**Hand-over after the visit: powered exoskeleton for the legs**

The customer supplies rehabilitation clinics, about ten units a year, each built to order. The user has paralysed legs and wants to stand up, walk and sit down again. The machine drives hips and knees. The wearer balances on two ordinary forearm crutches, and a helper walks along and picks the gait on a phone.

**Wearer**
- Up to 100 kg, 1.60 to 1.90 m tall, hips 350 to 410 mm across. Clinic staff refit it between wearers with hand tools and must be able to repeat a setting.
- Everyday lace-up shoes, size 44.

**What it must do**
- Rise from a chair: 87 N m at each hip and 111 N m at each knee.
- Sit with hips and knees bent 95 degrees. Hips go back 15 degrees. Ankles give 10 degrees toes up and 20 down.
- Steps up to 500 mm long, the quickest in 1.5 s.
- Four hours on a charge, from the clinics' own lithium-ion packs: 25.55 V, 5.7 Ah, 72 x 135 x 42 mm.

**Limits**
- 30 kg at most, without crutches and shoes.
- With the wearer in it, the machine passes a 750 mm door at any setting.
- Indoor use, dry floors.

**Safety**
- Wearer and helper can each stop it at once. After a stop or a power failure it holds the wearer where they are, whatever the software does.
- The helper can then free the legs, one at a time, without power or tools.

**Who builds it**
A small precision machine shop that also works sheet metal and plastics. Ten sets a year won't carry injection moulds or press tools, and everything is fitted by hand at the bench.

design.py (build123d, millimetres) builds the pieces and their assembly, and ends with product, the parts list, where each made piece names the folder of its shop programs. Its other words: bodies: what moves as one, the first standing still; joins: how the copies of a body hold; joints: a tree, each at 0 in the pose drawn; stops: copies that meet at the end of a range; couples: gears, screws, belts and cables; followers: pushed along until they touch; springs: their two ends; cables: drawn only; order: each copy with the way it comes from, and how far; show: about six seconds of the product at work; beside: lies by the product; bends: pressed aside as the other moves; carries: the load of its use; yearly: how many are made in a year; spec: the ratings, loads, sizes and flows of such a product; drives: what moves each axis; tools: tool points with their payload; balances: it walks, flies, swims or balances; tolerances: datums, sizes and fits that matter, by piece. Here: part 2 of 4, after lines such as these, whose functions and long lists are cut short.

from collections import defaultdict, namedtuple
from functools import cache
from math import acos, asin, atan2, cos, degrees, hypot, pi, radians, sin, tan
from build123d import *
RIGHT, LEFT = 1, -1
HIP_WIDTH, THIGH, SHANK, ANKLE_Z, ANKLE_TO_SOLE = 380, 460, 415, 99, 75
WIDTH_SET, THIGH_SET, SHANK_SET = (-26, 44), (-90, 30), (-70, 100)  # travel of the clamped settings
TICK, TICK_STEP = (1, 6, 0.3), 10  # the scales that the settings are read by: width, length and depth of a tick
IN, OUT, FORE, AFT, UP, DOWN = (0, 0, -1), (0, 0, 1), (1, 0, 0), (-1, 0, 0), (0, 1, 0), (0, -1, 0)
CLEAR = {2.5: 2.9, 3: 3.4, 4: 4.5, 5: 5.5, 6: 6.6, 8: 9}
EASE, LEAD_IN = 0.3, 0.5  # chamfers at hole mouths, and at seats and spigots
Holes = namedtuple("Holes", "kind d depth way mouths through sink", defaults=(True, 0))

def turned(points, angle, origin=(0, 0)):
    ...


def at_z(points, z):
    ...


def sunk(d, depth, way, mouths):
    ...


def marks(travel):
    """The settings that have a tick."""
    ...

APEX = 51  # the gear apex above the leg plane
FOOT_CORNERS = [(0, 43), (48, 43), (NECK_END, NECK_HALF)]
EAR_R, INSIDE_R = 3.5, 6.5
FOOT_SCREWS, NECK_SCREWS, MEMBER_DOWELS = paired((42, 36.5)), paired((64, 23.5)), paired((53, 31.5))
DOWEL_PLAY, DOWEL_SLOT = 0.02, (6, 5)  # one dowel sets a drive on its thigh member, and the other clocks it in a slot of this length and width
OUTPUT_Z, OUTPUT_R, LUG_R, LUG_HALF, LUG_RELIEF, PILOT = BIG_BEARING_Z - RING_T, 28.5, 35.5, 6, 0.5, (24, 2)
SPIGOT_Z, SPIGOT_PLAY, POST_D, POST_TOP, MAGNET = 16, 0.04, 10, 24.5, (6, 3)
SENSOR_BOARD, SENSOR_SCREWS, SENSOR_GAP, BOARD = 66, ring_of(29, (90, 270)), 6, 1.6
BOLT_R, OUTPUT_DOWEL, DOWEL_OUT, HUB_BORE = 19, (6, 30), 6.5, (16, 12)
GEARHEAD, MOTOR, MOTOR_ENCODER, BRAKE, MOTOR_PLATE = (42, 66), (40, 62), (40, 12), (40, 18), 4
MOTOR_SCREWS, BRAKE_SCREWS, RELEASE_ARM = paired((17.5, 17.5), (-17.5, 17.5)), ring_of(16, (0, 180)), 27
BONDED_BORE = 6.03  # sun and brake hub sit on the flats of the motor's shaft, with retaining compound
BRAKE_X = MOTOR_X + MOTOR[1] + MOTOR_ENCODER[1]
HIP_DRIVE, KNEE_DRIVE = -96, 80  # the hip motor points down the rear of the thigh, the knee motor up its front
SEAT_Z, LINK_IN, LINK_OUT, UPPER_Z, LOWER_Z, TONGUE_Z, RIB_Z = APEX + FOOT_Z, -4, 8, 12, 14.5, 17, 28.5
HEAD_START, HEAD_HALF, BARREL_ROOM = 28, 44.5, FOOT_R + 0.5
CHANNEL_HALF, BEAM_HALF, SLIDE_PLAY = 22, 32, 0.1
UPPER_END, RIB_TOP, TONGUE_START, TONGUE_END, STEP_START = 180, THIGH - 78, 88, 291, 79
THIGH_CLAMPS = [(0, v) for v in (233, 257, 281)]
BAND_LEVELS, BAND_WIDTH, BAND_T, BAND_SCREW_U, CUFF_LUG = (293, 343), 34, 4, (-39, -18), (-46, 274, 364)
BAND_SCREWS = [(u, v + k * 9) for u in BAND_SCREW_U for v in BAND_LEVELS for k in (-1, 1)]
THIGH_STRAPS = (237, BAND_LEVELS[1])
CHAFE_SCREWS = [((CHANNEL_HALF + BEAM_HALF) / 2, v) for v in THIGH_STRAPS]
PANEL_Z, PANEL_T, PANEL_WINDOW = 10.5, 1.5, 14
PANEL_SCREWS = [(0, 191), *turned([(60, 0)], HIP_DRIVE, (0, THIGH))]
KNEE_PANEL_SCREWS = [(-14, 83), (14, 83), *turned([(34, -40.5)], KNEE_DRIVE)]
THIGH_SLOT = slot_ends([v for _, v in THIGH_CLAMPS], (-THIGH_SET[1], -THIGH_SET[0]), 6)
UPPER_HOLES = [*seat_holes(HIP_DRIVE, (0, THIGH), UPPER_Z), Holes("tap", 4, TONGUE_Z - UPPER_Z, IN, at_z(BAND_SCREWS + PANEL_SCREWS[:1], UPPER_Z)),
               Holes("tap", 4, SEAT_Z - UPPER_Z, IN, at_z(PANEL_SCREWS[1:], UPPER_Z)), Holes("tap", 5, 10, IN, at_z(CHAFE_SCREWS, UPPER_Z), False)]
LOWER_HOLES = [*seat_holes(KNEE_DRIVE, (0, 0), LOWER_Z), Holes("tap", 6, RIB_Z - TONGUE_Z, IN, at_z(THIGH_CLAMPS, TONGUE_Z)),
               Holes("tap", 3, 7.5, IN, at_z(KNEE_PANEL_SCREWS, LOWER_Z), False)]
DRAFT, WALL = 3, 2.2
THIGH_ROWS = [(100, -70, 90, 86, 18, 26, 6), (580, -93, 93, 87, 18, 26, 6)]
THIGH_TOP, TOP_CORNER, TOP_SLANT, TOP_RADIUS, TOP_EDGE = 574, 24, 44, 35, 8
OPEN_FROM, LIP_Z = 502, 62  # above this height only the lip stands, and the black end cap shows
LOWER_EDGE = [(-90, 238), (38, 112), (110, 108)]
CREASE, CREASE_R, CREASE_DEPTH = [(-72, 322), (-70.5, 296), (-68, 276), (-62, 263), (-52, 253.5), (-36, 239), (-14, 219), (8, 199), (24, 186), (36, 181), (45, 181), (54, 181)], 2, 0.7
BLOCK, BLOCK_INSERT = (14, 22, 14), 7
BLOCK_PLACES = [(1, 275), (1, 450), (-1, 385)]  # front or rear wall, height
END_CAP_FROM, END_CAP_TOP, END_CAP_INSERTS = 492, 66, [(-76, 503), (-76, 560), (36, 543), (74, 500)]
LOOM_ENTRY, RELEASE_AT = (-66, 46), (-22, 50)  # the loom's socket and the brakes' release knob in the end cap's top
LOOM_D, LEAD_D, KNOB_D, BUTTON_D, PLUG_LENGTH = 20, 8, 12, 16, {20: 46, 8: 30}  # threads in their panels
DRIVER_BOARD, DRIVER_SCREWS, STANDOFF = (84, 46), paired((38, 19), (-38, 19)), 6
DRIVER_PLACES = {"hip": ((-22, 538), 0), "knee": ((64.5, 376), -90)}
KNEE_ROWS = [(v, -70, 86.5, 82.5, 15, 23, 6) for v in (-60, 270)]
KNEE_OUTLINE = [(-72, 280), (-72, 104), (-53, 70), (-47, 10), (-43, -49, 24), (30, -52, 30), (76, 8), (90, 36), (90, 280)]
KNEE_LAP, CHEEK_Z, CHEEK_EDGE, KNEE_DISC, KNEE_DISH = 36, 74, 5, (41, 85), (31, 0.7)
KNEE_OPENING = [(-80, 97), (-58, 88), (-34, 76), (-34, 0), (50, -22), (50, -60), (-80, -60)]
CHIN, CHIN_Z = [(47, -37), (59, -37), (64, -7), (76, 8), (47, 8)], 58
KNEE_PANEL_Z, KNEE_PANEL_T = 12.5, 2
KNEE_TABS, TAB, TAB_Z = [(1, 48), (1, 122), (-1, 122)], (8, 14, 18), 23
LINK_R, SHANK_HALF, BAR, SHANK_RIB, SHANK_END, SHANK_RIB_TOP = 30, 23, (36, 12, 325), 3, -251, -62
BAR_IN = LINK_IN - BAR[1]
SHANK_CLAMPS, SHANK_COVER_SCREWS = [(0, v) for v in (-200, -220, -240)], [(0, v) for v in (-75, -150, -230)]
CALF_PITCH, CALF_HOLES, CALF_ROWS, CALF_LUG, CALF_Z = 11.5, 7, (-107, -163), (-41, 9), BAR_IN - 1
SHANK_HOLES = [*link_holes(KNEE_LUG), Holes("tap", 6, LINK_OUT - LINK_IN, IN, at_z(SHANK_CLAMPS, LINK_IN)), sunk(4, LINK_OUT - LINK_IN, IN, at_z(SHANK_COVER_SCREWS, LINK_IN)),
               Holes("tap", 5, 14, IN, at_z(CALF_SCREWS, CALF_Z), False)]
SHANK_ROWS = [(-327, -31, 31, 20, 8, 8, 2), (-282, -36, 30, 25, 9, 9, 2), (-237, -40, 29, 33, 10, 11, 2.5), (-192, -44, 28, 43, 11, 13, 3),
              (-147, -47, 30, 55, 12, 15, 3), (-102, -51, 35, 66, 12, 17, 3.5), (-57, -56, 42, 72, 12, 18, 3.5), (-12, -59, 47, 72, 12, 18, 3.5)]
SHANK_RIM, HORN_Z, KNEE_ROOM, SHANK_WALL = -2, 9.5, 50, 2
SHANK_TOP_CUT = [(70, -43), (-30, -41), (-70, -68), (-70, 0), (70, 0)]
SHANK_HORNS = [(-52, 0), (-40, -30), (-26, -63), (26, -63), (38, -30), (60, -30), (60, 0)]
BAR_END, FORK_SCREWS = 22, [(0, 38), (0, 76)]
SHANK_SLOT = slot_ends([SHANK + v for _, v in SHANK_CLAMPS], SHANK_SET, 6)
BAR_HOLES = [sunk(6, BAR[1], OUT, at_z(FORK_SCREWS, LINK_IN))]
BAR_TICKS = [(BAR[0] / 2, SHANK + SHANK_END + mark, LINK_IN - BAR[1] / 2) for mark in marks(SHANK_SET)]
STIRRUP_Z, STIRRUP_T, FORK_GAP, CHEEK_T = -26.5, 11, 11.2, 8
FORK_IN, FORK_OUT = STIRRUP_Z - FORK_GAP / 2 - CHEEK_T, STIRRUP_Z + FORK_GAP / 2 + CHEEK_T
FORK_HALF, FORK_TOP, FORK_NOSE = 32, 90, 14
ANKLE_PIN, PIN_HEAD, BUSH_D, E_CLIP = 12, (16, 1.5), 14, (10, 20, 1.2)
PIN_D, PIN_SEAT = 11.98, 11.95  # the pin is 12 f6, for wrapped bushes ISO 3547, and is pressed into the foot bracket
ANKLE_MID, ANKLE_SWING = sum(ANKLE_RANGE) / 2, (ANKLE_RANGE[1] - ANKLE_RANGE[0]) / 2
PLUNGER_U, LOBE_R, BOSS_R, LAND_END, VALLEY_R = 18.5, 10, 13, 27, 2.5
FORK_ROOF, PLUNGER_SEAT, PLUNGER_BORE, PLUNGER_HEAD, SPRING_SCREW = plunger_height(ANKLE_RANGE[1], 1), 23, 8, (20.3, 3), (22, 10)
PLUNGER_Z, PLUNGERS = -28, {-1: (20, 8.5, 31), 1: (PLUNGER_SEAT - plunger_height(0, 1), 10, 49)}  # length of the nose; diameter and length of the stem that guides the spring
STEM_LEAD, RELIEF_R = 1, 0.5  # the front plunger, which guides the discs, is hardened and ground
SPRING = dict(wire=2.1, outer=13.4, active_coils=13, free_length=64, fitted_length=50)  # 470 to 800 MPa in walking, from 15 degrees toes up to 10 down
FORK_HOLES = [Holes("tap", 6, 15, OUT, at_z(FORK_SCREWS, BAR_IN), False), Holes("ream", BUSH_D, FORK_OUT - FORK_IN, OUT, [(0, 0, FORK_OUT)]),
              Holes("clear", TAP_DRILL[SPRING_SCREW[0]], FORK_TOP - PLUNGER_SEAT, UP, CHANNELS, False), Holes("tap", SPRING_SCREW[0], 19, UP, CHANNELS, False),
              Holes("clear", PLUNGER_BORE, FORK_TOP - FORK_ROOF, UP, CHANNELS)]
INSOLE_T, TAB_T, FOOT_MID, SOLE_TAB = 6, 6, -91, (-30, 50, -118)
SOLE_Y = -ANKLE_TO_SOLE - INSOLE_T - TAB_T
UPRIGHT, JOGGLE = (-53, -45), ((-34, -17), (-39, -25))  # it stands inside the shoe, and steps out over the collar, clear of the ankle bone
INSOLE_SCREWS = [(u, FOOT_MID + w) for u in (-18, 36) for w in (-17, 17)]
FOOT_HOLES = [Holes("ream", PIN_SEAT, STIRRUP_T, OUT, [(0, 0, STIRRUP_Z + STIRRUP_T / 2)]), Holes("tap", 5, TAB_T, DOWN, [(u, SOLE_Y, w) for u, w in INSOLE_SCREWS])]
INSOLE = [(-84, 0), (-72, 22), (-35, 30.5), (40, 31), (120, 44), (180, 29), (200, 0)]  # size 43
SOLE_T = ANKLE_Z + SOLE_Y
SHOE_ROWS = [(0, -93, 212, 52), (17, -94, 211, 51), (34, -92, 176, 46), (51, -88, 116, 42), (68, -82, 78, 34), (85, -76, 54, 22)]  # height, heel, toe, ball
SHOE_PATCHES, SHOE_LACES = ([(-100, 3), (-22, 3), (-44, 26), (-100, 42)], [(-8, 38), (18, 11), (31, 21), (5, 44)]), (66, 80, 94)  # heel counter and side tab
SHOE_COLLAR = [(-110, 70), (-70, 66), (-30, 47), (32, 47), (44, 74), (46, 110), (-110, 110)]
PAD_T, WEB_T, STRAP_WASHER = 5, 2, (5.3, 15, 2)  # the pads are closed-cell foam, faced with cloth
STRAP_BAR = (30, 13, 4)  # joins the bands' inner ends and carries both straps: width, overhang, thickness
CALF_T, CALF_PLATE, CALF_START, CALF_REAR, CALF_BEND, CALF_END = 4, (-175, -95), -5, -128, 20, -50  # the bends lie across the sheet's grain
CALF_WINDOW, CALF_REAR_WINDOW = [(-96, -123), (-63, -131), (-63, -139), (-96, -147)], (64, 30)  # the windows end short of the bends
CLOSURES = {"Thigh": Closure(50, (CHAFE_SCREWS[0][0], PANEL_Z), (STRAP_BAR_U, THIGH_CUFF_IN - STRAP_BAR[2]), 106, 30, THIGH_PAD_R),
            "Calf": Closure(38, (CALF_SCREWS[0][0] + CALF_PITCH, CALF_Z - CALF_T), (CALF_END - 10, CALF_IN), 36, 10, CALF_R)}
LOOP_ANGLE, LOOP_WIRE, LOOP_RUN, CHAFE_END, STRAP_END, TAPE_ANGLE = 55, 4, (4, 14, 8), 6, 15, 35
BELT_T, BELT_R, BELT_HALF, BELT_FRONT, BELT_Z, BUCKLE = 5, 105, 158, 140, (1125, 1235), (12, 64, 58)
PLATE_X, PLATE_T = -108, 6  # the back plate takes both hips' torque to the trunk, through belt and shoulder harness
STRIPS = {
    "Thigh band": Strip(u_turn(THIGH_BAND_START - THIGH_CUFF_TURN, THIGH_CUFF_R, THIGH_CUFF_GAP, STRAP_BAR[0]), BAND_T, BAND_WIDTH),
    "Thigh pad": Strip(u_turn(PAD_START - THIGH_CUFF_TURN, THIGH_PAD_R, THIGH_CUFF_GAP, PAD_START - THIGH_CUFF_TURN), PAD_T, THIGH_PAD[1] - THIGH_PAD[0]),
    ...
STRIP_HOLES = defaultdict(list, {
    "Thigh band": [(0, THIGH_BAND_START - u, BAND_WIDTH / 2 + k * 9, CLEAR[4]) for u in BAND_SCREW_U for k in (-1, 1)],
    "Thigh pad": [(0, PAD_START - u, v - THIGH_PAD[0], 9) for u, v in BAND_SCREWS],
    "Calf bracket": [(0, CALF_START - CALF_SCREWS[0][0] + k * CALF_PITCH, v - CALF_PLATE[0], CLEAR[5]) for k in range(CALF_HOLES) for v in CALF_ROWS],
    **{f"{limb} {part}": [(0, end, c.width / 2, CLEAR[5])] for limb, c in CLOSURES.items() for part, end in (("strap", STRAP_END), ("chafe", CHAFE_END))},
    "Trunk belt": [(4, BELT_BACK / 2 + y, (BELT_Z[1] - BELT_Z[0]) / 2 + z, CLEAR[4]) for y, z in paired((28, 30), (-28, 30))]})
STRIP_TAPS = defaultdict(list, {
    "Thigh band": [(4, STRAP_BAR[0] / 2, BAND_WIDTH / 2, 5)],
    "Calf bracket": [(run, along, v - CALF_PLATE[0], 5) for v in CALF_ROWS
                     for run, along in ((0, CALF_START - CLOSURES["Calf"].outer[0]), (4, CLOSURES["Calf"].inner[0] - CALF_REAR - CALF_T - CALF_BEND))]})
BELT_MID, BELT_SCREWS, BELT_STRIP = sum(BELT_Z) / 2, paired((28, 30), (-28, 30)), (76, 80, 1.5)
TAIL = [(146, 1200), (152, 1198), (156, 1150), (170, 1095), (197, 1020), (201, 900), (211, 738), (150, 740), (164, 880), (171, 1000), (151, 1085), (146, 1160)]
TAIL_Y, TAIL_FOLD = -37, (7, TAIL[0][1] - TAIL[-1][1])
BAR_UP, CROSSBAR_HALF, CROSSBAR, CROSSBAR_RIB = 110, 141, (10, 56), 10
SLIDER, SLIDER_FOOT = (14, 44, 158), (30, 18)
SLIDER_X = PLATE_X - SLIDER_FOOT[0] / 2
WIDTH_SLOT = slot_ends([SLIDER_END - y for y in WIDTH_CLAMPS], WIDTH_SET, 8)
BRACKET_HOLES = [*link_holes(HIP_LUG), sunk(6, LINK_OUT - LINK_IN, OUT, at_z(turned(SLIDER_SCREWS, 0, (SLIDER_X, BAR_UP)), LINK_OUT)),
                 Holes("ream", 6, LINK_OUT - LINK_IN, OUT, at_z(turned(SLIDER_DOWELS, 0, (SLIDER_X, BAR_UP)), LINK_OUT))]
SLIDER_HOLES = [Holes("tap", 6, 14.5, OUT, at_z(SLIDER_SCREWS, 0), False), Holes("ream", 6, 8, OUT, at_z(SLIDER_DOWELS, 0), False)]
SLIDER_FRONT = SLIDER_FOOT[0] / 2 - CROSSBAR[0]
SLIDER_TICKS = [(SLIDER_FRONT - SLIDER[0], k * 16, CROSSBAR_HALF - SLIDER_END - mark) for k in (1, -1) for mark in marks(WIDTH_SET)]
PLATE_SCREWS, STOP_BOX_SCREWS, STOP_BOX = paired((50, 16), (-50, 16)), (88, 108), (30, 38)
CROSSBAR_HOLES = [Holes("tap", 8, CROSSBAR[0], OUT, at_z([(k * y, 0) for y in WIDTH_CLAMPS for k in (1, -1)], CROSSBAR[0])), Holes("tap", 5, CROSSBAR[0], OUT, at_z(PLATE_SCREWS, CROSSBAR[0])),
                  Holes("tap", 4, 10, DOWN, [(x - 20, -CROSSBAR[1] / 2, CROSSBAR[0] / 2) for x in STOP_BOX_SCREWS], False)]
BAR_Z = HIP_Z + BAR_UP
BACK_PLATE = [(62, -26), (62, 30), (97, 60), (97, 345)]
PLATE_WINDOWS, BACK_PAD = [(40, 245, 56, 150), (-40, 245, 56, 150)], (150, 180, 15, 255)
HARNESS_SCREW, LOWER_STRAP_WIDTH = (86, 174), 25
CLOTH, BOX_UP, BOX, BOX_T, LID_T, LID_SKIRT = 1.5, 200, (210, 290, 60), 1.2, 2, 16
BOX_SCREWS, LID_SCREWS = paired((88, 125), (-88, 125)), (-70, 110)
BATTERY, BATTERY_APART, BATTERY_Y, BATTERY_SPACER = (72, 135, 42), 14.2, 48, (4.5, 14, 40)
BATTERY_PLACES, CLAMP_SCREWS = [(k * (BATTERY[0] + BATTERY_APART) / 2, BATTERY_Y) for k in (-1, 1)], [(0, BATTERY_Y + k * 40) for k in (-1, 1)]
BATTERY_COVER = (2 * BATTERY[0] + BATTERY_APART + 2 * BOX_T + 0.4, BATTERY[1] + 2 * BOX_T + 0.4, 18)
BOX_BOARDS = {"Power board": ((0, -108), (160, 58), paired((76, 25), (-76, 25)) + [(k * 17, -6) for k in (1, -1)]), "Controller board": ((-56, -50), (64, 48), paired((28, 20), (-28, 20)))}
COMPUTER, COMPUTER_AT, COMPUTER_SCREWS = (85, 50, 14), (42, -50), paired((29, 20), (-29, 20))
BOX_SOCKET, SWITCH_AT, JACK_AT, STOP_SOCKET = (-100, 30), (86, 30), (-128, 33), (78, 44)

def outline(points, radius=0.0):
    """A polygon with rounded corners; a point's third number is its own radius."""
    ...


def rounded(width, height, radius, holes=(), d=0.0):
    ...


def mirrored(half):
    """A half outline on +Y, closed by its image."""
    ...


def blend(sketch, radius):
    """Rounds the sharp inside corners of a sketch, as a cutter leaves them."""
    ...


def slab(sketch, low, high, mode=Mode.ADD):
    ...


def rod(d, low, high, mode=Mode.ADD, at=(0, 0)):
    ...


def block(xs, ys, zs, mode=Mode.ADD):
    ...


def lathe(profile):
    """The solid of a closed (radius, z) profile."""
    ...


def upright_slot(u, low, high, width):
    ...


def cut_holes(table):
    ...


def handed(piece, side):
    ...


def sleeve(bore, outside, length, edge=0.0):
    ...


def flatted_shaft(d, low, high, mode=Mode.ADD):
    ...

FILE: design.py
def make_brake_magnet():
    """The release cable draws its two arms together, and that lifts the armature"""
    with BuildPart() as magnet:
        rod(BRAKE[0], BRAKE_X, BRAKE_X + BRAKE[1])
        for low in (BRAKE_X, BRAKE_X + BRAKE[1] - 3):
            block((-4, 4), (-RELEASE_ARM - 4, -BRAKE[0] / 2 + 1), (low, low + 3))
        rod(1.6, BRAKE_X, BRAKE_X + BRAKE[1], at=(0, -RELEASE_ARM))
        rod(12, BRAKE_X, BRAKE_X + BRAKE[1], Mode.SUBTRACT)
        rod(27, BRAKE_X + 2.9, BRAKE_X + 6.1, Mode.SUBTRACT)
        for p in BRAKE_SCREWS:
            rod(CLEAR[3], BRAKE_X, BRAKE_X + BRAKE[1], Mode.SUBTRACT, p)
    return magnet.part


def make_brake_disc():
    with BuildPart() as disc:
        rod(11, BRAKE_X + 2, BRAKE_X + 11)
        rod(26, BRAKE_X + 3, BRAKE_X + 6)
        flatted_shaft(BONDED_BORE, BRAKE_X + 2, BRAKE_X + 11, Mode.SUBTRACT)
    return disc.part


# ================================================================ thigh frame
def member_plan(drive, origin, beam):
    """The seat of a drive, run out into a beam."""
    _, shoulder, neck = FOOT_CORNERS
    head = turned([(neck[0], -neck[1]), (shoulder[0], -HEAD_HALF), (HEAD_START, -HEAD_HALF), (HEAD_START, HEAD_HALF), (shoulder[0], HEAD_HALF)], drive, origin)
    with BuildSketch() as plan:
        add(outline([head[0], *[(*p, 3) for p in head[1:]], *beam], INSIDE_R))
        with Locations(origin):
            Circle(BARREL_ROOM, mode=Mode.SUBTRACT)
    return plan.sketch


def dowel_slot(drive, origin):
    """It points at the other dowel."""
    with BuildSketch() as slot:
        with Locations(*turned(MEMBER_DOWELS[1:], drive, origin)):
            SlotOverall(DOWEL_SLOT[0], DOWEL_SLOT[1] + DOWEL_PLAY, rotation=drive + 90)
    return slot.sketch


@cache
def make_upper_thigh_member(side=RIGHT):
    w, (lug, low, high) = BEAM_HALF, CUFF_LUG
    beam = [(w, RIB_TOP), (w, UPPER_END, 3), (-w, UPPER_END, 3), (-w, low), (lug, low), (lug, high)]
    with BuildPart() as member:
        slab(member_plan(HIP_DRIVE, (0, THIGH), beam), UPPER_Z, RIB_Z)
        block((-60, 60), (RIB_TOP, THIGH), (SEAT_Z, RIB_Z), Mode.SUBTRACT)
        slab(outline([(-CHANNEL_HALF, 150), (CHANNEL_HALF, 150), (CHANNEL_HALF, RIB_TOP + 1, INSIDE_R), (-CHANNEL_HALF, RIB_TOP + 1, INSIDE_R)]), TONGUE_Z, RIB_Z, Mode.SUBTRACT)
        slab(outline([(-60, 150), (-w, 150), (-w, RIB_TOP + 1, INSIDE_R), (-60, RIB_TOP + 1)]), TONGUE_Z, RIB_Z, Mode.SUBTRACT)
        slab(upright_slot(0, *THIGH_SLOT, CLEAR[6]), UPPER_Z, TONGUE_Z, Mode.SUBTRACT)
        slab(dowel_slot(HIP_DRIVE, (0, THIGH)), UPPER_Z, SEAT_Z, Mode.SUBTRACT)
        cut_holes(UPPER_HOLES)
    return handed(member.part, side)


@cache
def make_lower_thigh_member(side=RIGHT):
    w = CHANNEL_HALF - SLIDE_PLAY / 2
    beam = [(-w, TONGUE_START - 8), (-w, TONGUE_END, 8), (w, TONGUE_END, 8), (w, TONGUE_START - 2)]
    with BuildPart() as member:
        slab(member_plan(KNEE_DRIVE, (0, 0), beam), LOWER_Z, RIB_Z)
        block((-60, 60), (0, STEP_START), (SEAT_Z, RIB_Z), Mode.SUBTRACT)
        block((-60, 60), (TONGUE_START, TONGUE_END), (LOWER_Z, TONGUE_Z), Mode.SUBTRACT)
        slab(dowel_slot(KNEE_DRIVE, (0, 0)), LOWER_Z, SEAT_Z, Mode.SUBTRACT)
        cut_holes(LOWER_HOLES)
    return handed(member.part, side)


# ================================================================ covers
def section(row, rim, inset=0.0, below=0.0):
    """A cover's cross-section: two drafted walls and two facets that meet in a soft ridge."""
    v, rear, front, crown, rear_r, front_r, drop = row
    lean = lambda z: inset + (z - rim) * tan(radians(DRAFT))
    eave, low, ridge = crown - drop - inset, rim - below, (rear + front) / 2 - 4
    corners = [(rear + lean(low), low), (front - lean(low), low), (front - lean(eave), eave, front_r - inset), (ridge, crown - inset, 1.8 * (front - rear) - inset), (rear + lean(eave), eave, rear_r - inset)]
    return Plane.XZ.offset(-v) * outline(corners)


def skin(rows, rim, inset=0.0, below=0.0):
    return Solid.make_loft([section(row, rim, inset, below).face().outer_wire() for row in rows], ruled=len(rows) == 2)


def wall_u(rows, way, v, inset):
    """Where the front (1) or rear (-1) wall stands at its rim."""
    (v0, *a), (v1, *b) = rows[0][:3], rows[-1][:3]
    return a[way > 0] + (b[way > 0] - a[way > 0]) * (v - v0) / (v1 - v0) - way * inset


def wall_plane(rows, rim, way, v, inset, z):
    """A plane on the front or rear wall, Z outward and X up the limb."""
    run = Vector(wall_u(rows, way, v + 1, 0) - wall_u(rows, way, v, 0), 1, 0)
    normal = run.cross(Vector(-way * tan(radians(DRAFT)), 0, 1)) * way
    return Plane((wall_u(rows, way, v, inset + (z - rim) * tan(radians(DRAFT))), v, z), x_dir=run, z_dir=normal)


def top_outline(inset):
    """The thigh cover's top edge and slanted front corner."""
    top, run = THIGH_TOP - inset, 110
    corner = TOP_CORNER - inset * tan(radians(TOP_SLANT) / 2)
    return [(-120, 60), (corner + run, 60), (corner + run, top - run * tan(radians(TOP_SLANT + 4))), (corner, top, TOP_RADIUS - inset), (-120, top)]


@cache
def thigh_body(inset=0.0, below=0.0):
    with BuildPart() as body:
        add(skin(THIGH_ROWS, PANEL_Z, inset, below))
        loft([Plane.XY.offset(z) * outline(top_outline(inset + (z - PANEL_Z) * tan(radians(DRAFT)))) for z in (-20, 100)], ruled=True, mode=Mode.INTERSECT)
        ends = [f for f in body.faces() if f.center().Y > OPEN_FROM and f.normal_at().Y > 0.5]
        rim = [e for f in ends for e in f.edges() if sum(e.is_same(x) for g in ends for x in g.edges()) == 1 and e.center().Z > PANEL_Z + 1]
        fillet(rim, TOP_EDGE - inset)
    return body.part.solid()


def crease_path():
    """Where the centre of the crease's round floor runs; it fades out at both ends."""
    hits = [max(thigh_body().find_intersection_points(Axis((u, v, 0), OUT)), key=lambda hit: hit[0].Z) for u, v in CREASE]
    return [point + normal * (CREASE_R - (CREASE_DEPTH if 0 < k < len(hits) - 1 else -0.1)) for k, (point, normal) in enumerate(hits)]


def lower_edge(raised=0.0):
    (a, b, c) = [(u, v + raised) for u, v in LOWER_EDGE]
    return [a, (*b, 30), c, (c[0], -80), (a[0], -80)]


@cache
def make_thigh_cover(side=RIGHT):
    with BuildPart() as cover:
        add(thigh_body())
        add(thigh_body(WALL, 1), mode=Mode.SUBTRACT)
        slab(outline(lower_edge()), 0, 100, Mode.SUBTRACT)
        block((-110, 110), (OPEN_FROM, 600), (0, LIP_Z), Mode.SUBTRACT)
        path = Edge.make_spline(crease_path())
        add(Solid.sweep(Wire.make_circle(CREASE_R, Plane(path @ 0, z_dir=path % 0)), path), mode=Mode.SUBTRACT)
    return handed(cover.part, side)


GLUE_LINE = 0.1


def top_wall(u, z, inset=WALL + GLUE_LINE):
    """A plane on the end cap's top, Z outward."""
    return Plane((u, THIGH_TOP - inset - (z - PANEL_Z) * tan(radians(DRAFT)), z), x_dir=FORE, z_dir=(0, 1, tan(radians(DRAFT))))


END_CAP_WALL, INSERT_HOLE = 2.5, {3: (4, 7), 4: (5, 9)}


@cache
def make_end_cap(side=RIGHT):
    with BuildPart() as cap:
        add(thigh_body(WALL + GLUE_LINE))
        add(thigh_body(WALL + GLUE_LINE + END_CAP_WALL, 1), mode=Mode.SUBTRACT)
        for p in END_CAP_INSERTS:
            add(Solid.make_cylinder(5, 12, Plane((*p, UPPER_Z))))
            web = Vector(-14, 0) if p[0] < 0 else Vector(9, 9)
            add(Solid.make_box(14, 6, 12, Plane((*p, UPPER_Z), x_dir=web, z_dir=OUT).shift_origin(Vector(*p, UPPER_Z) + Vector(web.Y, -web.X).normalized() * 3)) & thigh_body(WALL + 1))
        block((-110, 110), (END_CAP_FROM, 600), (UPPER_Z, END_CAP_TOP), Mode.INTERSECT)
        for at, d in ((LOOM_ENTRY, LOOM_D), (RELEASE_AT, KNOB_D)):
            add(Solid.make_cylinder(d / 2 + 0.3, 8, top_wall(*at).offset(-6)), mode=Mode.SUBTRACT)
        cut_holes([Holes("clear", *INSERT_HOLE[3], IN, at_z(END_CAP_INSERTS, UPPER_Z), False)])
    return handed(cap.part, side)


@cache
def make_cover_block():
    """Bonded to the cover's wall, which lies on +X"""
    depth, length, height = BLOCK
    with BuildPart() as piece:
        with BuildSketch(Plane.XZ):
            Polygon((BLOCK_INSERT - depth, 0), (BLOCK_INSERT, 0), (BLOCK_INSERT - 2 * height * tan(radians(DRAFT)), 2 * height), (2, 2 * height), (BLOCK_INSERT - depth, height - 4), align=None)
        extrude(amount=length / 2, both=True)
        cut_holes([Holes("clear", *INSERT_HOLE[3], IN, [(0, 0, 0)], False)])
    return piece.part


def block_place(way, v):
    """(u, v, turn) of a block's insert."""
    wall = wall_plane(THIGH_ROWS, PANEL_Z, way, v, WALL + GLUE_LINE, UPPER_Z)
    turn = degrees(atan2(wall.z_dir.Y, wall.z_dir.X))
    return (*turned([(-BLOCK_INSERT, 0)], turn, (wall.origin.X, v))[0], turn)


COVER_SCREWS = END_CAP_INSERTS + [block_place(*p)[:2] for p in BLOCK_PLACES]
DRIVER_POSTS = {joint: turned(DRIVER_SCREWS, turn, at) for joint, (at, turn) in DRIVER_PLACES.items()}
STANDOFF_HOLE = 4.2


def thigh_panel_plan():
    gap = WALL + 0.6
    rear, front = (lambda v: wall_u(THIGH_ROWS, -1, v, gap)), (lambda v: wall_u(THIGH_ROWS, 1, v, gap))
    corner, top = top_outline(gap)[3][:2]
    slant = top - (front(500) - corner) * tan(radians(TOP_SLANT + 4))
    with BuildSketch() as plan:
        add(outline([(rear(222), 222), (36, 126), (front(126), 126), (front(slant), slant, 8), (corner, top, TOP_RADIUS), (rear(top), top, 6)], 4))
        with Locations((0, THIGH)):
            Circle(BARREL_ROOM + 0.5, mode=Mode.SUBTRACT)
        add(upright_slot(0, *THIGH_SLOT, PANEL_WINDOW), mode=Mode.SUBTRACT)
        with Locations(*[(PANEL_WINDOW / 2, THIGH_CLAMPS[1][1] - mark) for mark in marks(THIGH_SET)]):  # the scale, read at the middle clamp
            Rectangle(TICK[1], PANEL_T, mode=Mode.SUBTRACT)
        for points, d in ((BAND_SCREWS + PANEL_SCREWS, CLEAR[4]), (CHAFE_SCREWS, CLEAR[5]), (COVER_SCREWS, CLEAR[3]), (sum(DRIVER_POSTS.values(), []), STANDOFF_HOLE)):
            with Locations(*points):
                Circle(d / 2, mode=Mode.SUBTRACT)
    return plan.sketch


@cache
def make_thigh_panel():
    """The black inner cover and the drivers' heat sink; the left one is the same blank turned over."""
    with BuildPart() as panel:
        slab(thigh_panel_plan(), PANEL_Z, PANEL_Z + PANEL_T)
    return panel.part


def knee_plan(inset):
    return offset(outline(KNEE_OUTLINE, 12), -inset) if inset else outline(KNEE_OUTLINE, 12)


def knee_body(inset, below=0.0):
    with BuildPart() as body:
        add(skin(KNEE_ROWS, KNEE_PANEL_Z, inset, below))
        levels = [(0, 0), (CHEEK_Z + 2 - inset / 2, 0), (CHEEK_Z + 2 + 2 * CHEEK_EDGE - inset / 2, 2 * CHEEK_EDGE)]
        loft([Plane.XY.offset(z) * knee_plan(inset + back) for z, back in levels], ruled=True, mode=Mode.INTERSECT)
        radius, top = KNEE_DISC
        add(lathe([(0, 77 - inset), (radius - inset, 77 - inset), (radius - inset, top - 3 - inset / 2), (radius - 3 - inset / 2, top - inset), (0, top - inset)]))
        slab(offset(outline(CHIN, 3), -inset) if inset else outline(CHIN, 3), KNEE_PANEL_Z - below, CHIN_Z - inset)
    return body.part


def tab_plane(way, v, inset):
    return wall_plane(KNEE_ROWS, KNEE_PANEL_Z, way, v, 0, TAB_Z).offset(-inset * cos(radians(DRAFT)))


@cache
def make_knee_cover(side=RIGHT):
    with BuildPart() as cover:
        add(knee_body(0))
        add(knee_body(WALL, 1), mode=Mode.SUBTRACT)
        slab(outline(lower_edge(KNEE_LAP)), 0, 100, Mode.INTERSECT)
        slab(outline(KNEE_OPENING), 0, CHEEK_Z, Mode.SUBTRACT)
        (radius, deep), top = KNEE_DISH, KNEE_DISC[1]
        add(lathe([(0, top), (radius, top), (radius - 2, top - deep), (0, top - deep)]), mode=Mode.SUBTRACT)
        for tab in KNEE_TABS:
            face = tab_plane(*tab, 0)
            cut_holes([sunk(3, WALL + 0.1, face.z_dir, [face.origin])])
    return handed(cover.part, side)


@cache
def make_knee_panel(side=RIGHT):
    """Closes the knee cover toward the wearer and carries it"""
    gap, top = WALL + 0.6, KNEE_PANEL_Z + KNEE_PANEL_T
    rear, front = wall_u(KNEE_ROWS, -1, 0, gap), wall_u(KNEE_ROWS, 1, 0, gap)
    corners = [(rear, 106), (-60, 92), (-44, 83), (-31, 77), (-31, 20), (40, 5), (72, 10), (front, 34), (front, 143), (46, 145), (46, 135), (BEAM_HALF + 1, 135), (BEAM_HALF + 1, TONGUE_START + 1),
               (-BEAM_HALF + 1, TONGUE_START + 1), (-BEAM_HALF - 1, TONGUE_START + 3), (-BEAM_HALF - 1, 135), (CUFF_LUG[0] - 2, 160), (CUFF_LUG[0] - 2, 228), (rear, 246)]
    with BuildPart() as panel:
        slab(outline(corners, 1), KNEE_PANEL_Z, top)
        rod(2 * BARREL_ROOM, KNEE_PANEL_Z, top, Mode.SUBTRACT)
        for tab in KNEE_TABS:
            face = tab_plane(*tab, WALL)
            add(face * Box(TAB[1], TAB[2], TAB[0], align=(Align.CENTER, Align.CENTER, Align.MAX), mode=Mode.PRIVATE))
            cut_holes([Holes("clear", INSERT_HOLE[3][0], TAB[0], face.z_dir, [face.origin])])
        cut_holes([sunk(3, KNEE_PANEL_T, IN, at_z(KNEE_PANEL_SCREWS, KNEE_PANEL_Z))])
    return handed(panel.part, side)


@cache
def make_shank_cover(side=RIGHT):
    longer = [(SHANK_ROWS[0][0] - 0.5, *SHANK_ROWS[0][1:]), *SHANK_ROWS[1:-1], (SHANK_ROWS[-1][0] + 0.5, *SHANK_ROWS[-1][1:])]
    with BuildPart() as room:
        add(skin(longer, SHANK_RIM, SHANK_WALL, 1))
        block((-70, 70), (-62, 0), (HORN_Z - SHANK_WALL, HORN_Z + 1), Mode.SUBTRACT)  # the ledge behind the knee
        for p in SHANK_COVER_SCREWS:
            rod(11, LINK_OUT, 80, Mode.SUBTRACT, p)
    with BuildPart() as cover:
        add(skin(SHANK_ROWS, SHANK_RIM))
        add(room.part, mode=Mode.SUBTRACT)
        slab(outline(SHANK_TOP_CUT), HORN_Z, 80, Mode.SUBTRACT)
        rod(2 * KNEE_ROOM, HORN_Z, 80, Mode.SUBTRACT)
        slab(outline(SHANK_HORNS), SHANK_RIM - 1, HORN_Z + 1.5, Mode.SUBTRACT)
        cut_holes([Holes("clear", *INSERT_HOLE[4], IN, at_z(SHANK_COVER_SCREWS, LINK_OUT), False)])
    return handed(cover.part, side)


# ================================================================ shank, ankle and foot
def link_boss():
    """The boss and pilot by which a link sits on an output flange."""
    seat, pilot = APEX + OUTPUT_Z, (PILOT[0] - SPIGOT_PLAY) / 2
    add(lathe([(0, LINK_OUT), (OUTPUT_R, LINK_OUT), (OUTPUT_R, seat), (pilot, seat), (pilot, seat + PILOT[1] - LEAD_IN), (pilot - LEAD_IN, seat + PILOT[1]), (0, seat + PILOT[1])]))
    rod(HUB_BORE[0], LINK_IN, seat + PILOT[1], Mode.SUBTRACT)


def cut_ticks(points, way, along):
    for p in points:
        with BuildSketch(Plane(p, x_dir=along, z_dir=way)) as tick:
            SlotOverall(TICK[1], TICK[0])
        extrude(tick.sketch, -TICK[2], mode=Mode.SUBTRACT)


@cache
def make_upper_shank_member(side=RIGHT):
    channel, rib, (lug, half) = (BAR[0] + SLIDE_PLAY) / 2, LINK_IN - SHANK_RIB, CALF_LUG
    lugs = [[(-SHANK_HALF, v - half, INSIDE_R), (lug, v - half, 4), (lug, v + half, 4), (-SHANK_HALF, v + half, INSIDE_R)] for v in CALF_ROWS[::-1]]
    with BuildSketch() as plan:
        Circle(LINK_R)
        add(outline([(-LINK_R + 3, -10), (LINK_R - 3, -10), (SHANK_HALF, SHANK_RIB_TOP), (SHANK_HALF, SHANK_END, 4), (-SHANK_HALF, SHANK_END, 4), *lugs[0], *lugs[1], (-SHANK_HALF, SHANK_RIB_TOP)]))
    with BuildPart() as member:
        slab(blend(plan.sketch, INSIDE_R), rib, LINK_OUT)
        for low, *tip, high in lugs:
            slab(outline([(-channel, low[1]), *tip, (-channel, high[1])]), CALF_Z, rib)
        block((-50, 50), (SHANK_RIB_TOP, 50), (rib, LINK_IN), Mode.SUBTRACT)
        block((-channel, channel), (SHANK_END, 0), (rib, LINK_IN), Mode.SUBTRACT)
        link_boss()
        cut_holes(SHANK_HOLES)
    return handed(member.part, side)


@cache
def make_lower_shank_member():
    half = BAR[0] / 2
    with BuildPart() as member:
        slab(outline([(-half, BAR_END), (half, BAR_END), (half, BAR[2]), (-half, BAR[2])], 4), BAR_IN, LINK_IN)
        slab(upright_slot(0, *SHANK_SLOT, CLEAR[6]), BAR_IN, LINK_IN, Mode.SUBTRACT)
        cut_holes(BAR_HOLES)
        cut_ticks(BAR_TICKS, FORE, OUT)
    return member.part


@cache
def make_ankle_fork():
    channel = (BAR[0] + SLIDE_PLAY) / 2
    with BuildSketch() as plan:
        Circle(FORK_NOSE)
        add(outline([(-FORK_HALF, 10), (FORK_HALF, 10), (FORK_HALF, FORK_TOP), (-FORK_HALF, FORK_TOP)]))
        make_hull()
    with BuildPart() as fork:
        slab(plan.sketch, FORK_IN, FORK_OUT)
        slab(outline([(-channel, BAR_END - 3, INSIDE_R), (channel, BAR_END - 3, INSIDE_R), (channel, FORK_TOP), (-channel, FORK_TOP)]), BAR_IN, FORK_OUT, Mode.SUBTRACT)
        block((-FORK_HALF, FORK_HALF), (-FORK_NOSE, FORK_ROOF), (STIRRUP_Z - FORK_GAP / 2, STIRRUP_Z + FORK_GAP / 2), Mode.SUBTRACT)  # the roof is the ankle's stop both ways
        cut_holes(FORK_HOLES)
    return fork.part


PIN_GROOVE = FORK_OUT - FORK_IN + 0.1
PIN_LENGTH = PIN_GROOVE + E_CLIP[2] + 2


@cache
def make_ankle_pin():
    r = PIN_D / 2
    with BuildPart() as pin:
        add(lathe([(0, -PIN_HEAD[1]), (PIN_HEAD[0] / 2 - EASE, -PIN_HEAD[1]), (PIN_HEAD[0] / 2, EASE - PIN_HEAD[1]), (PIN_HEAD[0] / 2, 0), (r, 0), (r, PIN_GROOVE), (E_CLIP[0] / 2, PIN_GROOVE),
                   (E_CLIP[0] / 2, PIN_GROOVE + E_CLIP[2] + 0.05), (r, PIN_GROOVE + E_CLIP[2] + 0.05), (r, PIN_LENGTH - LEAD_IN), (r - LEAD_IN, PIN_LENGTH), (0, PIN_LENGTH)]))
    return pin.part


def plunger_profile(way):
    """From the spring's guide to the flat face."""
    (nose, guide, length), head, r = PLUNGERS[way], PLUNGER_HEAD[0] / 2, (PLUNGER_BORE - SLIDE_PLAY) / 2
    seat = nose + PLUNGER_HEAD[1]
    return [(guide / 2, seat + length), (guide / 2, seat), (head, seat), (head, nose), (r, nose), (r, EASE), (r - EASE, 0)]


@cache
def make_plunger(way=-1):
    with BuildPart() as plunger:
        profile = plunger_profile(way)
        add(lathe([(0, profile[0][1]), *profile, (0, 0)]))
        chamfer(plunger.edges().sort_by(Axis.Z)[-1], STEM_LEAD)
    return plunger.part


@cache
def make_front_plunger():
    """Stem and nose end in a relief for the grinding wheel."""
    _, (stem, seat), _, _, (nose, shoulder), *_ = plunger_profile(1)
    with BuildPart() as plunger:
        add(make_plunger(1))
        for r, z in ((stem, seat + RELIEF_R), (nose, shoulder - RELIEF_R)):
            with Locations((0, 0, z)):
                Torus(r, RELIEF_R, mode=Mode.SUBTRACT)
    return plunger.part


def make_ankle_spring():
    return sleeve(SPRING["outer"] - 2 * SPRING["wire"], SPRING["outer"], SPRING["fitted_length"])


def stirrup_plan():
    """The foot bracket from the side: the boss round the pin, a lobe and a land at each side of it, and the leg down to the sole."""
    land = turned([(PLUNGER_U * cos(radians(ANKLE_SWING)), FORK_ROOF), (LAND_END, FORK_ROOF)], -ANKLE_SWING)
    half = [*land, (land[1][0] - 1, 0), (22, -14)]
    front, rear = turned(half, -ANKLE_MID), turned([(-x, y) for x, y in half], -ANKLE_MID)
    leg = [(27, -36, 20), (SOLE_TAB[1], -66, 8), (SOLE_TAB[1], SOLE_Y), (SOLE_TAB[0], SOLE_Y), (SOLE_TAB[0], -66, 8), (-23, -36, 20)]
    with BuildSketch() as plan:
        add(outline([(0, 0), *front[:3], (*front[3], 8), *leg, (*rear[3], 8), *rear[2::-1]]))
        Circle(BOSS_R)
        with Locations(*turned([(PLUNGER_U, 0), (-PLUNGER_U, 0)], -ANKLE_MID)):
            Circle(LOBE_R)
    return blend(plan.sketch, VALLEY_R)


@cache
def foot_bracket_blank(side=RIGHT):
    """Its section, over the whole width: the tab under the insole, the upright, the joggle and the tongue."""
    (inner, outer), (low, high), tab, top = UPRIGHT, (STIRRUP_Z - STIRRUP_T / 2, STIRRUP_Z + STIRRUP_T / 2), SOLE_Y + TAB_T, FORK_ROOF
    section = [(SOLE_Y, SOLE_TAB[2]), (SOLE_Y, outer, 3), (JOGGLE[1][0], outer, INSIDE_R), (JOGGLE[1][1], high, 8), (top, high), (top, low), (JOGGLE[0][1], low, INSIDE_R),
               (JOGGLE[0][0], inner, 8), (tab, inner, INSIDE_R), (tab, SOLE_TAB[2])]
    with BuildPart() as blank:
        extrude(Plane.YZ.offset(SOLE_TAB[0] - 2) * outline(section), SOLE_TAB[1] - SOLE_TAB[0] + 2, dir=FORE)
    return handed(blank.part, side)


@cache
def make_foot_bracket(side=RIGHT):
    with BuildPart() as bracket:
        add(foot_bracket_blank())
        slab(stirrup_plan(), SOLE_TAB[2], 0, Mode.INTERSECT)
        cut_holes(FOOT_HOLES)
    return handed(bracket.part, side)


def last(half):
    """A smooth outline of a foot, from its half."""
    return Face(Wire([Edge.make_spline([(x, y, 0) for x, y in mirrored(half)[::-1]], periodic=True)]))


INSOLE_HOLES = [sunk(5, INSOLE_T, OUT, [(u, FOOT_MID - w, INSOLE_T) for u, w in INSOLE_SCREWS])]


@cache
def make_insole():
    with BuildPart() as insole:
        slab(last(INSOLE), 0, INSOLE_T)
        cut_holes(INSOLE_HOLES)
    return insole.part


def shoe_last(row, inset):
    z, heel, toe, ball = row
    waist = min(49.5, ball + 8) - inset
    half = [(heel + inset, 0), (heel + 13 + inset / 2, 0.62 * waist), (heel + 52, waist - 1), (min(30, toe - 45), waist), (toe - 0.45 * (toe - 20), ball - inset), (toe - 0.12 * (toe - 20) - inset / 2, 0.58 * ball - inset / 2), (toe - inset, 0)]
    return Plane.XY.offset(z - inset) * last(half)


@cache
def make_shoe_upper():
    skin_at = lambda inset: Solid.make_loft([shoe_last(row, inset).outer_wire() for row in SHOE_ROWS])
    with BuildPart() as trim:
        for patch in SHOE_PATCHES:
            extrude(Plane.XZ * outline(patch), 70, both=True)
        for x in SHOE_LACES:
            block((x - 2.5, x + 2.5), (-17, 17), (45, 90))
        add(skin_at(-1.5), mode=Mode.INTERSECT)
    with BuildPart() as upper:
        add([skin_at(0), trim.part])
        add(skin_at(2), mode=Mode.SUBTRACT)
        extrude(Plane.XZ * outline(SHOE_COLLAR), 70, both=True, mode=Mode.SUBTRACT)
    return upper.part


def make_shoe_sole():
    with BuildPart() as sole:
        slab(Pos(0, 0, -2) * shoe_last(SHOE_ROWS[0], -2), -SOLE_T, 0)
        extrude(Plane.XZ * outline([(130, -SOLE_T - 1), (220, -SOLE_T - 1), (220, 9 - SOLE_T), (180, 3 - SOLE_T)]), 70, both=True, mode=Mode.SUBTRACT)  # toe spring
    return sole.part

# ================================================================ cuffs, straps and belt
def bend_radius(strip, run):
    """Of the strip's outer face; a bend the other way has a negative angle and radius."""
    return run[0] + strip.t if run[1] > 0 else -run[0]


def strip_runs(strip):
    """Where each run of a strip's outer face starts, with its heading, and where the last ends. The strip begins along +X and curls toward +Y."""
    runs = [Location()]
    for run in strip.run:
        if isinstance(run, tuple):
            r = bend_radius(strip, run)
            runs.append(runs[-1] * Pos(0, r) * Rot(0, 0, run[1]) * Pos(0, -r))
        else:
            runs.append(runs[-1] * Pos(run, 0))
    return runs


def strip_holes(name, table):
    strip, runs = STRIPS[name], strip_runs(STRIPS[name])
    return [Holes("clear", d, strip.t, -runs[index].y_axis.direction, [(runs[index] * Pos(along, 0, across)).position]) for index, along, across, d in table[name]]


def strip_windows(name):
    """(run, outline along and across it)"""
    if name != "Calf bracket":
        return []
    strip = STRIPS[name]
    return [(0, outline([(CALF_START - u, v - CALF_PLATE[0]) for u, v in CALF_WINDOW], 3)), (2, Pos(strip.run[2] / 2, strip.width / 2) * rounded(*CALF_REAR_WINDOW, 10))]


@cache
def make_strip(name):
    strip = STRIPS[name]
    runs = strip_runs(strip)
    with BuildSketch() as band:
        for run, place in zip(strip.run, runs):
            with Locations(place):
                if isinstance(run, tuple):
                    r = bend_radius(strip, run)
                    add(Face.revolve(Edge.make_line((0, 0, 0), (0, strip.t, 0)), abs(run[1]), Axis((0, r, 0), (0, 0, r))))
                else:
                    Rectangle(run, strip.t, align=(Align.MIN, Align.MIN))
    with BuildPart() as piece:
        slab(band.sketch, 0, strip.width)
        cut_holes(strip_holes(name, STRIP_HOLES) + strip_holes(name, STRIP_TAPS))
        for index, window in strip_windows(name):
            extrude(runs[index] * (Plane.XZ * window), strip.t, dir=runs[index].y_axis.direction, mode=Mode.SUBTRACT)
    return piece.part


def make_thigh_band():
    return make_strip("Thigh band")


def make_thigh_pad():
    return make_strip("Thigh pad")


def make_thigh_strap():
    return make_strip("Thigh strap")


def make_calf_bracket():
    return make_strip("Calf bracket")


def make_calf_pad():
    return make_strip("Calf pad")


def make_calf_strap():
    return make_strip("Calf strap")


def make_ankle_wrap():
    return make_strip("Ankle wrap")


def make_trunk_belt():
    return make_strip("Trunk belt")


def make_belt_webbing():
    return make_strip("Belt webbing")


def make_chafe(limb):
    """The tab of a bought strap loop, with its knuckle."""
    strip = STRIPS[limb + " chafe"]
    knuckle = (strip_runs(strip)[-1] * Pos(0, -LOOP_WIRE / 2)).position
    with BuildPart() as chafe:
        add(make_strip(limb + " chafe"))
        rod(LOOP_WIRE + 2 * strip.t, 0, strip.width, at=(knuckle.X, knuckle.Y))
        rod(LOOP_WIRE, 0, strip.width, Mode.SUBTRACT, (knuckle.X, knuckle.Y))
    return chafe.part


def make_strap_loop(limb):
    with BuildPart() as loop:
        path = (Plane.XZ * rounded(LOOP_RUN[1], CLOSURES[limb].width + 2 * LOOP_WIRE + 1, LOOP_WIRE)).face().outer_wire()
        add(Solid.sweep(Wire.make_circle(LOOP_WIRE / 2 - 0.02, Plane(path @ 0, z_dir=path % 0)), path))
    return loop.part


def strap_bar_plan():
    width, over, _ = STRAP_BAR
    low, high = THIGH_STRAPS[0] - over, BAND_LEVELS[1] + over
    return Pos(0, (low + high) / 2) * rounded(width, high - low, 8, [(0, v - (low + high) / 2) for v in BAND_LEVELS], CLEAR[5])


@cache
def make_strap_bar():
    with BuildPart() as bar:
        slab(strap_bar_plan(), 0, STRAP_BAR[2])
        rod(5, 0, STRAP_BAR[2], Mode.SUBTRACT, (0, THIGH_STRAPS[0]))
    return bar.part


def buckle_body(size):
    depth, width, height = (size * s for s in BUCKLE)
    with BuildPart() as body:
        with BuildSketch():
            RectangleRounded(width, height, 7 * size)
            with Locations((width / 2 - 7 * size, 0), (7 * size - width / 2, 0)):
                Rectangle(3 * size, height - 7 * size, mode=Mode.SUBTRACT)
        extrude(amount=depth)
        for k in (1, -1):
            block((k * (width / 2 - 9 * size), k * width), (3.5 * size - height / 2, height / 2 - 3.5 * size), (depth / 3, depth), Mode.SUBTRACT)
    return body.part


def make_belt_buckle(size=1.0):
    """The socket half of a side-release buckle, with the notches that the prongs spring into."""
    depth, width, height = (size * s for s in BUCKLE)
    with BuildPart() as buckle:
        add(buckle_body(size))
        block((width / 4, width), (-height, height), (0, depth), Mode.SUBTRACT)
        block((-width / 4, width / 4), (-0.43 * height, 0.43 * height), (depth / 6, depth * 5 / 6), Mode.SUBTRACT)
        for k in (1, -1):
            block((-width / 5, 0), (k * 0.38 * height, k * height), (0, depth), Mode.SUBTRACT)
    return buckle.part


def make_buckle_prongs(size=1.0):
    depth, width, height = (size * s for s in BUCKLE)
    prong = [(width / 4, 0.42 * height), (0, 0.42 * height), (0, height / 2), (-width / 8, height / 2), (-width / 5, 0.36 * height), (width / 4, 0.36 * height)]
    with BuildPart() as prongs:
        add(buckle_body(size))
        block((-width, width / 4), (-height, height), (0, depth), Mode.SUBTRACT)
        block((-width / 5, width / 4), (-height / 12, height / 12), (depth / 6, depth * 5 / 6))
        for k in (1, -1):
            slab(outline([(x, k * y) for x, y in prong]), depth / 6, depth * 5 / 6)
    return prongs.part


def plate(sketch, thickness):
    with BuildPart() as piece:
        slab(sketch, 0, thickness)
    return piece.part


def tail_plan():
    return outline([(x - TAIL[0][0], z - TAIL[0][1], 60 if 800 < z < 1100 else 0) for x, z in TAIL])


def make_belt_tail():
    """The belt's loose end, folded over where it is sewn on."""
    length, high = TAIL_FOLD
    with BuildPart() as tail:
        slab(tail_plan(), 0, WEB_T)
        with BuildSketch(Plane.XZ) as fold:
            with Locations((0, 2 * WEB_T)):
                Circle(2 * WEB_T)
                Circle(WEB_T, mode=Mode.SUBTRACT)
                Rectangle(2 * WEB_T, 2 * WEB_T, align=Align.MAX, mode=Mode.INTERSECT)
            with Locations((-2 * WEB_T, 2 * WEB_T)):
                Rectangle(WEB_T, length, align=Align.MIN)
        extrude(fold.sketch, high, dir=DOWN)
    return tail.part


def make_belt_strip():
    return plate(rounded(*BELT_STRIP[:2], 8, BELT_SCREWS, CLEAR[4]), BELT_STRIP[2])


def make_back_pad():
    return plate(rounded(*BACK_PAD[:2], 25), BACK_PAD[2])


# ================================================================ pelvic frame
@cache
def make_hip_bracket(side=RIGHT):
    with BuildSketch() as plan:
        Circle(LINK_R)
        with Locations((SLIDER_X, BAR_UP)):
            RectangleRounded(SLIDER_FOOT[0] + 4, SLIDER[1] + 4, 8)
        make_hull()
    with BuildPart() as bracket:
        slab(plan.sketch, LINK_IN, LINK_OUT)
        link_boss()
        cut_holes(BRACKET_HOLES)
    return handed(bracket.part, side)


@cache
def make_hip_slider():
    thick, high, length = SLIDER
    half, foot = (high - SLIDE_PLAY) / 2, SLIDER_FOOT[1]
    with BuildPart() as slider:
        block((-SLIDER_FOOT[0] / 2, SLIDER_FOOT[0] / 2), (-half, half), (-foot, 0))
        block((SLIDER_FRONT - thick, SLIDER_FRONT), (-half, half), (-length, -foot))
        with BuildSketch(Plane((0, 0, -sum(WIDTH_SLOT) / 2), x_dir=(0, 0, 1), z_dir=FORE)):
            SlotCenterToCenter(WIDTH_SLOT[1] - WIDTH_SLOT[0], CLEAR[8])
        extrude(amount=thick, both=True, mode=Mode.SUBTRACT)
        cut_holes(SLIDER_HOLES)
        cut_ticks(SLIDER_TICKS, AFT, UP)
    return slider.part


@cache
def make_crossbar():
    web, high = CROSSBAR
    with BuildPart() as bar:
        block((-CROSSBAR_HALF, CROSSBAR_HALF), (-high / 2, high / 2), (0, web + CROSSBAR_RIB))
        block((-CROSSBAR_HALF, CROSSBAR_HALF), (-SLIDER[1] / 2, SLIDER[1] / 2), (web, web + CROSSBAR_RIB), Mode.SUBTRACT)
        cut_holes(CROSSBAR_HOLES)
    return bar.part


BELT_TAPS, PLATE_BORES = turned(BELT_SCREWS, 0, (0, BELT_MID - BAR_Z)), PLATE_SCREWS + turned(BOX_SCREWS, 0, (0, BOX_UP))
HARNESS_TAPS = [(k * HARNESS_SCREW[0], HARNESS_SCREW[1]) for k in (1, -1)]


def back_plate_plan():
    with BuildSketch() as plan:
        add(outline(BACK_PLATE + [(-x, y) for x, y in BACK_PLATE[::-1]], 10))
        for x, y, w, h in PLATE_WINDOWS:
            with Locations((x, y)):
                RectangleRounded(w, h, 12, mode=Mode.SUBTRACT)
    return plan.sketch


@cache
def make_back_plate():
    with BuildPart() as piece:
        slab(back_plate_plan(), 0, PLATE_T)
        cut_holes([Holes("clear", 4, PLATE_T, IN, at_z(BELT_TAPS, 0)), Holes("clear", 5, PLATE_T, IN, at_z(HARNESS_TAPS, 0)), Holes("clear", CLEAR[5], PLATE_T, IN, at_z(PLATE_BORES, 0))])
    return piece.part


STOP_FACE, STOP_WALL, STOP_BACK, STOP_LUG, STOP_LEAD_Z = 94, 2.5, 6, 12, 12
STOP_AXIS = (154, -CROSSBAR[1] / 2 - STOP_BOX[1] / 2)
STOP_ARM, STOP_FLARE, STOP_LUG_Z = ((96, 147), (-6, 35)), 41, (-2, 22)  # the arm under the crossbar, across and rearward, and where it widens to the box


@cache
def make_stop_box():
    """The helper's stop button faces rearward beside the pack, outside the thigh's sweep at every hip width; its box and arm are open toward the pack."""
    (width, high), (x, y), ((start, elbow), (front, rear)) = STOP_BOX, STOP_AXIS, STOP_ARM
    top, inner, outer = -CROSSBAR[1] / 2, x - width / 2, x + width / 2
    plan = [(start, front), (elbow, front, 6), (elbow, STOP_FLARE, 6), (outer, STOP_FLARE + outer - elbow, 6), (outer, STOP_FACE, STOP_WALL), (inner, STOP_FACE), (inner, rear, 3), (start, rear)]
    back, fore, side, face = start + STOP_BACK, front + STOP_WALL, outer - STOP_WALL, STOP_FACE - STOP_WALL
    hollow = [(back, fore), (inner, fore), (inner, STOP_FLARE), (side, STOP_FLARE + side - inner), (side, face), (back, face)]
    with BuildPart() as box:
        extrude(Plane.XZ.offset(-y) * outline(plan), high / 2, both=True)
        extrude(Plane.XZ.offset(-y) * outline(hollow), high / 2 - STOP_WALL, both=True, mode=Mode.SUBTRACT)
        block((STOP_BOX_SCREWS[0] - 28, start), (top - STOP_LUG, top), STOP_LUG_Z)
        cut_holes([Holes("clear", BUTTON_D + 0.4, STOP_WALL, OUT, [(x, y, STOP_FACE)]), Holes("clear", 6, STOP_BACK, AFT, [(start, y, STOP_LEAD_Z)]),
                   Holes("clear", CLEAR[4], STOP_LUG, DOWN, [(x, top - STOP_LUG, w) for x, _, w in CROSSBAR_HOLES[2].mouths])])
    return box.part


BUTTON_DEPTH = 20


def make_stop_button():
    with BuildPart() as button:
        add(lathe([(0, -BUTTON_DEPTH), (7, -BUTTON_DEPTH), (7, -14), (BUTTON_D / 2, -14), (BUTTON_D / 2, 0), (10, 0), (10, 3), (5, 3), (5, 8), (15, 9), (15, 14), (10, 17), (0, 18)]))
    return button.part


def make_release_knob():
    """Pulled and turned, it holds both brakes of its leg off; pushed in, they close again."""
    with BuildPart() as knob:
        add(lathe([(0, -34), (5, -34), (5, -12), (KNOB_D / 2, -12), (KNOB_D / 2, 0), (8.5, 0), (8.5, 3), (3, 3), (3, 12), (11, 14), (11, 19), (8, 21), (0, 21)]))
    return knob.part


# ================================================================ electronics box
CLINCH = {3: (4.2, 6.3, 1.5), 4: (5.4, 7.9, 2), 5: (6.4, 8.7, 2)}
BOX_POSTS = [p for at, _, screws in BOX_BOARDS.values() for p in turned(screws, 0, at)] + turned(COMPUTER_SCREWS, 0, COMPUTER_AT)
BOX_BEND, LID_BEND, BOX_CORNER = 1.5, 2, 0.5
FLOOR_HOLES = [(BOX_POSTS, STANDOFF_HOLE), (BOX_SCREWS, CLINCH[5][0]), (CLAMP_SCREWS, CLINCH[4][0])]
LID_SCREW_Z = BOX[2] - 8
# Holes in the walls, by the way each wall faces: (along it, height, diameter or (length, height))
SIDE_HOLES = [(*BOX_SOCKET, LOOM_D + 0.2), *[(y, LID_SCREW_Z, CLINCH[3][0]) for y in LID_SCREWS]]
WALL_HOLES = {FORE: SIDE_HOLES, AFT: [*SIDE_HOLES, (*JACK_AT, 8.2)], UP: [(*SWITCH_AT, (19.2, 12.9))], DOWN: [(k * STOP_SOCKET[0], STOP_SOCKET[1], LEAD_D + 0.2) for k in (1, -1)]}


def tray(size, t, walls, floor_holes, wall_holes, radius=BOX_BEND):
    """A sheet with walls folded up; size is outside."""
    reach = radius + t
    half = [size[k] / 2 - reach * any(way[k] for way in walls) for k in (0, 1)]
    with BuildPart() as sheet:
        block((-half[0], half[0]), (-half[1], half[1]), (0, t))
        for way in walls:
            k = int(way[1] != 0)
            length = half[1 - k] - BOX_CORNER * (len(walls) == 4)
            with BuildSketch(Plane(Vector(way) * half[k], x_dir=way, z_dir=Vector(way).cross(Vector(OUT)))) as fold:
                with Locations((0, reach)):
                    Circle(reach)
                    Circle(radius, mode=Mode.SUBTRACT)
                    Rectangle(reach, reach, align=(Align.MIN, Align.MAX), mode=Mode.INTERSECT)
                with Locations((radius, reach)):
                    Rectangle(t, size[2] - reach, align=(Align.MIN, Align.MIN))
            extrude(fold.sketch, length, both=True)
            for along, height, d in wall_holes[way]:
                mouth = Vector(way) * (size[k] / 2) + Vector(along * k, along * (1 - k), height)
                if isinstance(d, tuple):
                    block((along - d[0] / 2, along + d[0] / 2), (mouth.Y, mouth.Y - way[1] * t), (height - d[1] / 2, height + d[1] / 2), Mode.SUBTRACT)
                else:
                    cut_holes([Holes("clear", d, t, way, [mouth])])
        cut_holes([Holes("clear", d, t, IN, at_z(points, 0)) for points, d in floor_holes])
    return sheet.part


LID = (BOX[0] + 2 * LID_T + 0.2, BOX[1], LID_SKIRT + LID_T + LID_BEND)
LID_TOP = BOX[2] + LID_BEND + LID_T
LID_HOLES = {way: [(y, LID_TOP - LID_SCREW_Z, CLEAR[3]) for y in LID_SCREWS] for way in (FORE, AFT)}


@cache
def make_electronics_box():
    return tray(BOX, BOX_T, list(WALL_HOLES), FLOOR_HOLES, WALL_HOLES)


@cache
def make_box_lid():
    """Clear, flame-retardant plastic: the computer's radio passes it, and the service lamps show through"""
    return tray(LID, LID_T, list(LID_HOLES), [], LID_HOLES, LID_BEND)


COVER_WALLS, COVER_HOLES = dict.fromkeys(WALL_HOLES, []), [([(x, y - BATTERY_Y) for x, y in CLAMP_SCREWS], CLEAR[4])]


@cache
def make_battery_cover():
    return tray(BATTERY_COVER, BOX_T, list(COVER_WALLS), COVER_HOLES, COVER_WALLS)


def make_battery():
    with BuildPart() as battery:
        Box(*BATTERY, align=(Align.CENTER, Align.CENTER, Align.MIN))
        fillet(battery.edges().filter_by(Axis.X), 9)
        fillet(battery.faces().filter_by(Axis.X).edges(), 2)
    return battery.part


def make_computer():
    with BuildPart() as computer:
        slab(rounded(*COMPUTER[:2], 3, COMPUTER_SCREWS, 3.2), 0, BOARD)
        block((-12, 4), (-8, 8), (BOARD, 5))
        for y in (-9, 9):
            block((COMPUTER[0] / 2 - 17, COMPUTER[0] / 2), (y - 7, y + 7), (BOARD, COMPUTER[2]))
    return computer.part


def make_rocker_switch():
    with BuildPart() as switch:
        block((-9.5, 9.5), (-6.35, 6.35), (-11, 0))
        block((-10.5, 10.5), (-7.5, 7.5), (0, 2))
        block((-3.9, 3.9), (-2.4, 2.4), (-17.1, -11))
        extrude(Plane.XZ * outline([(-8.3, 2), (8.3, 2), (8.3, 5.1), (-8.3, 3.1)]), 5, both=True)
    return switch.part


def make_charge_socket():
    with BuildPart() as socket:
        add(lathe([(0, -13), (3.25, -13), (3.25, -8), (4, -8), (4, 0), (5, 0), (5, 2), (2.8, 2), (2.8, -7), (0, -7)]))
    return socket.part


SOCKET_BACK, SOCKET_NOSE = 12, 11


def make_panel_socket(d):
    """Keyed, with a thread for its nut behind the flange and one for the plug's ring before it."""
    r = d / 2
    with BuildPart() as socket:
        add(lathe([(0, -SOCKET_BACK), (r, -SOCKET_BACK), (r, 0), (1.3 * r, 0), (1.3 * r, 2), (r, 2), (r, SOCKET_NOSE), (0.75 * r, SOCKET_NOSE), (0.75 * r, 3), (0, 3)]))
    return socket.part
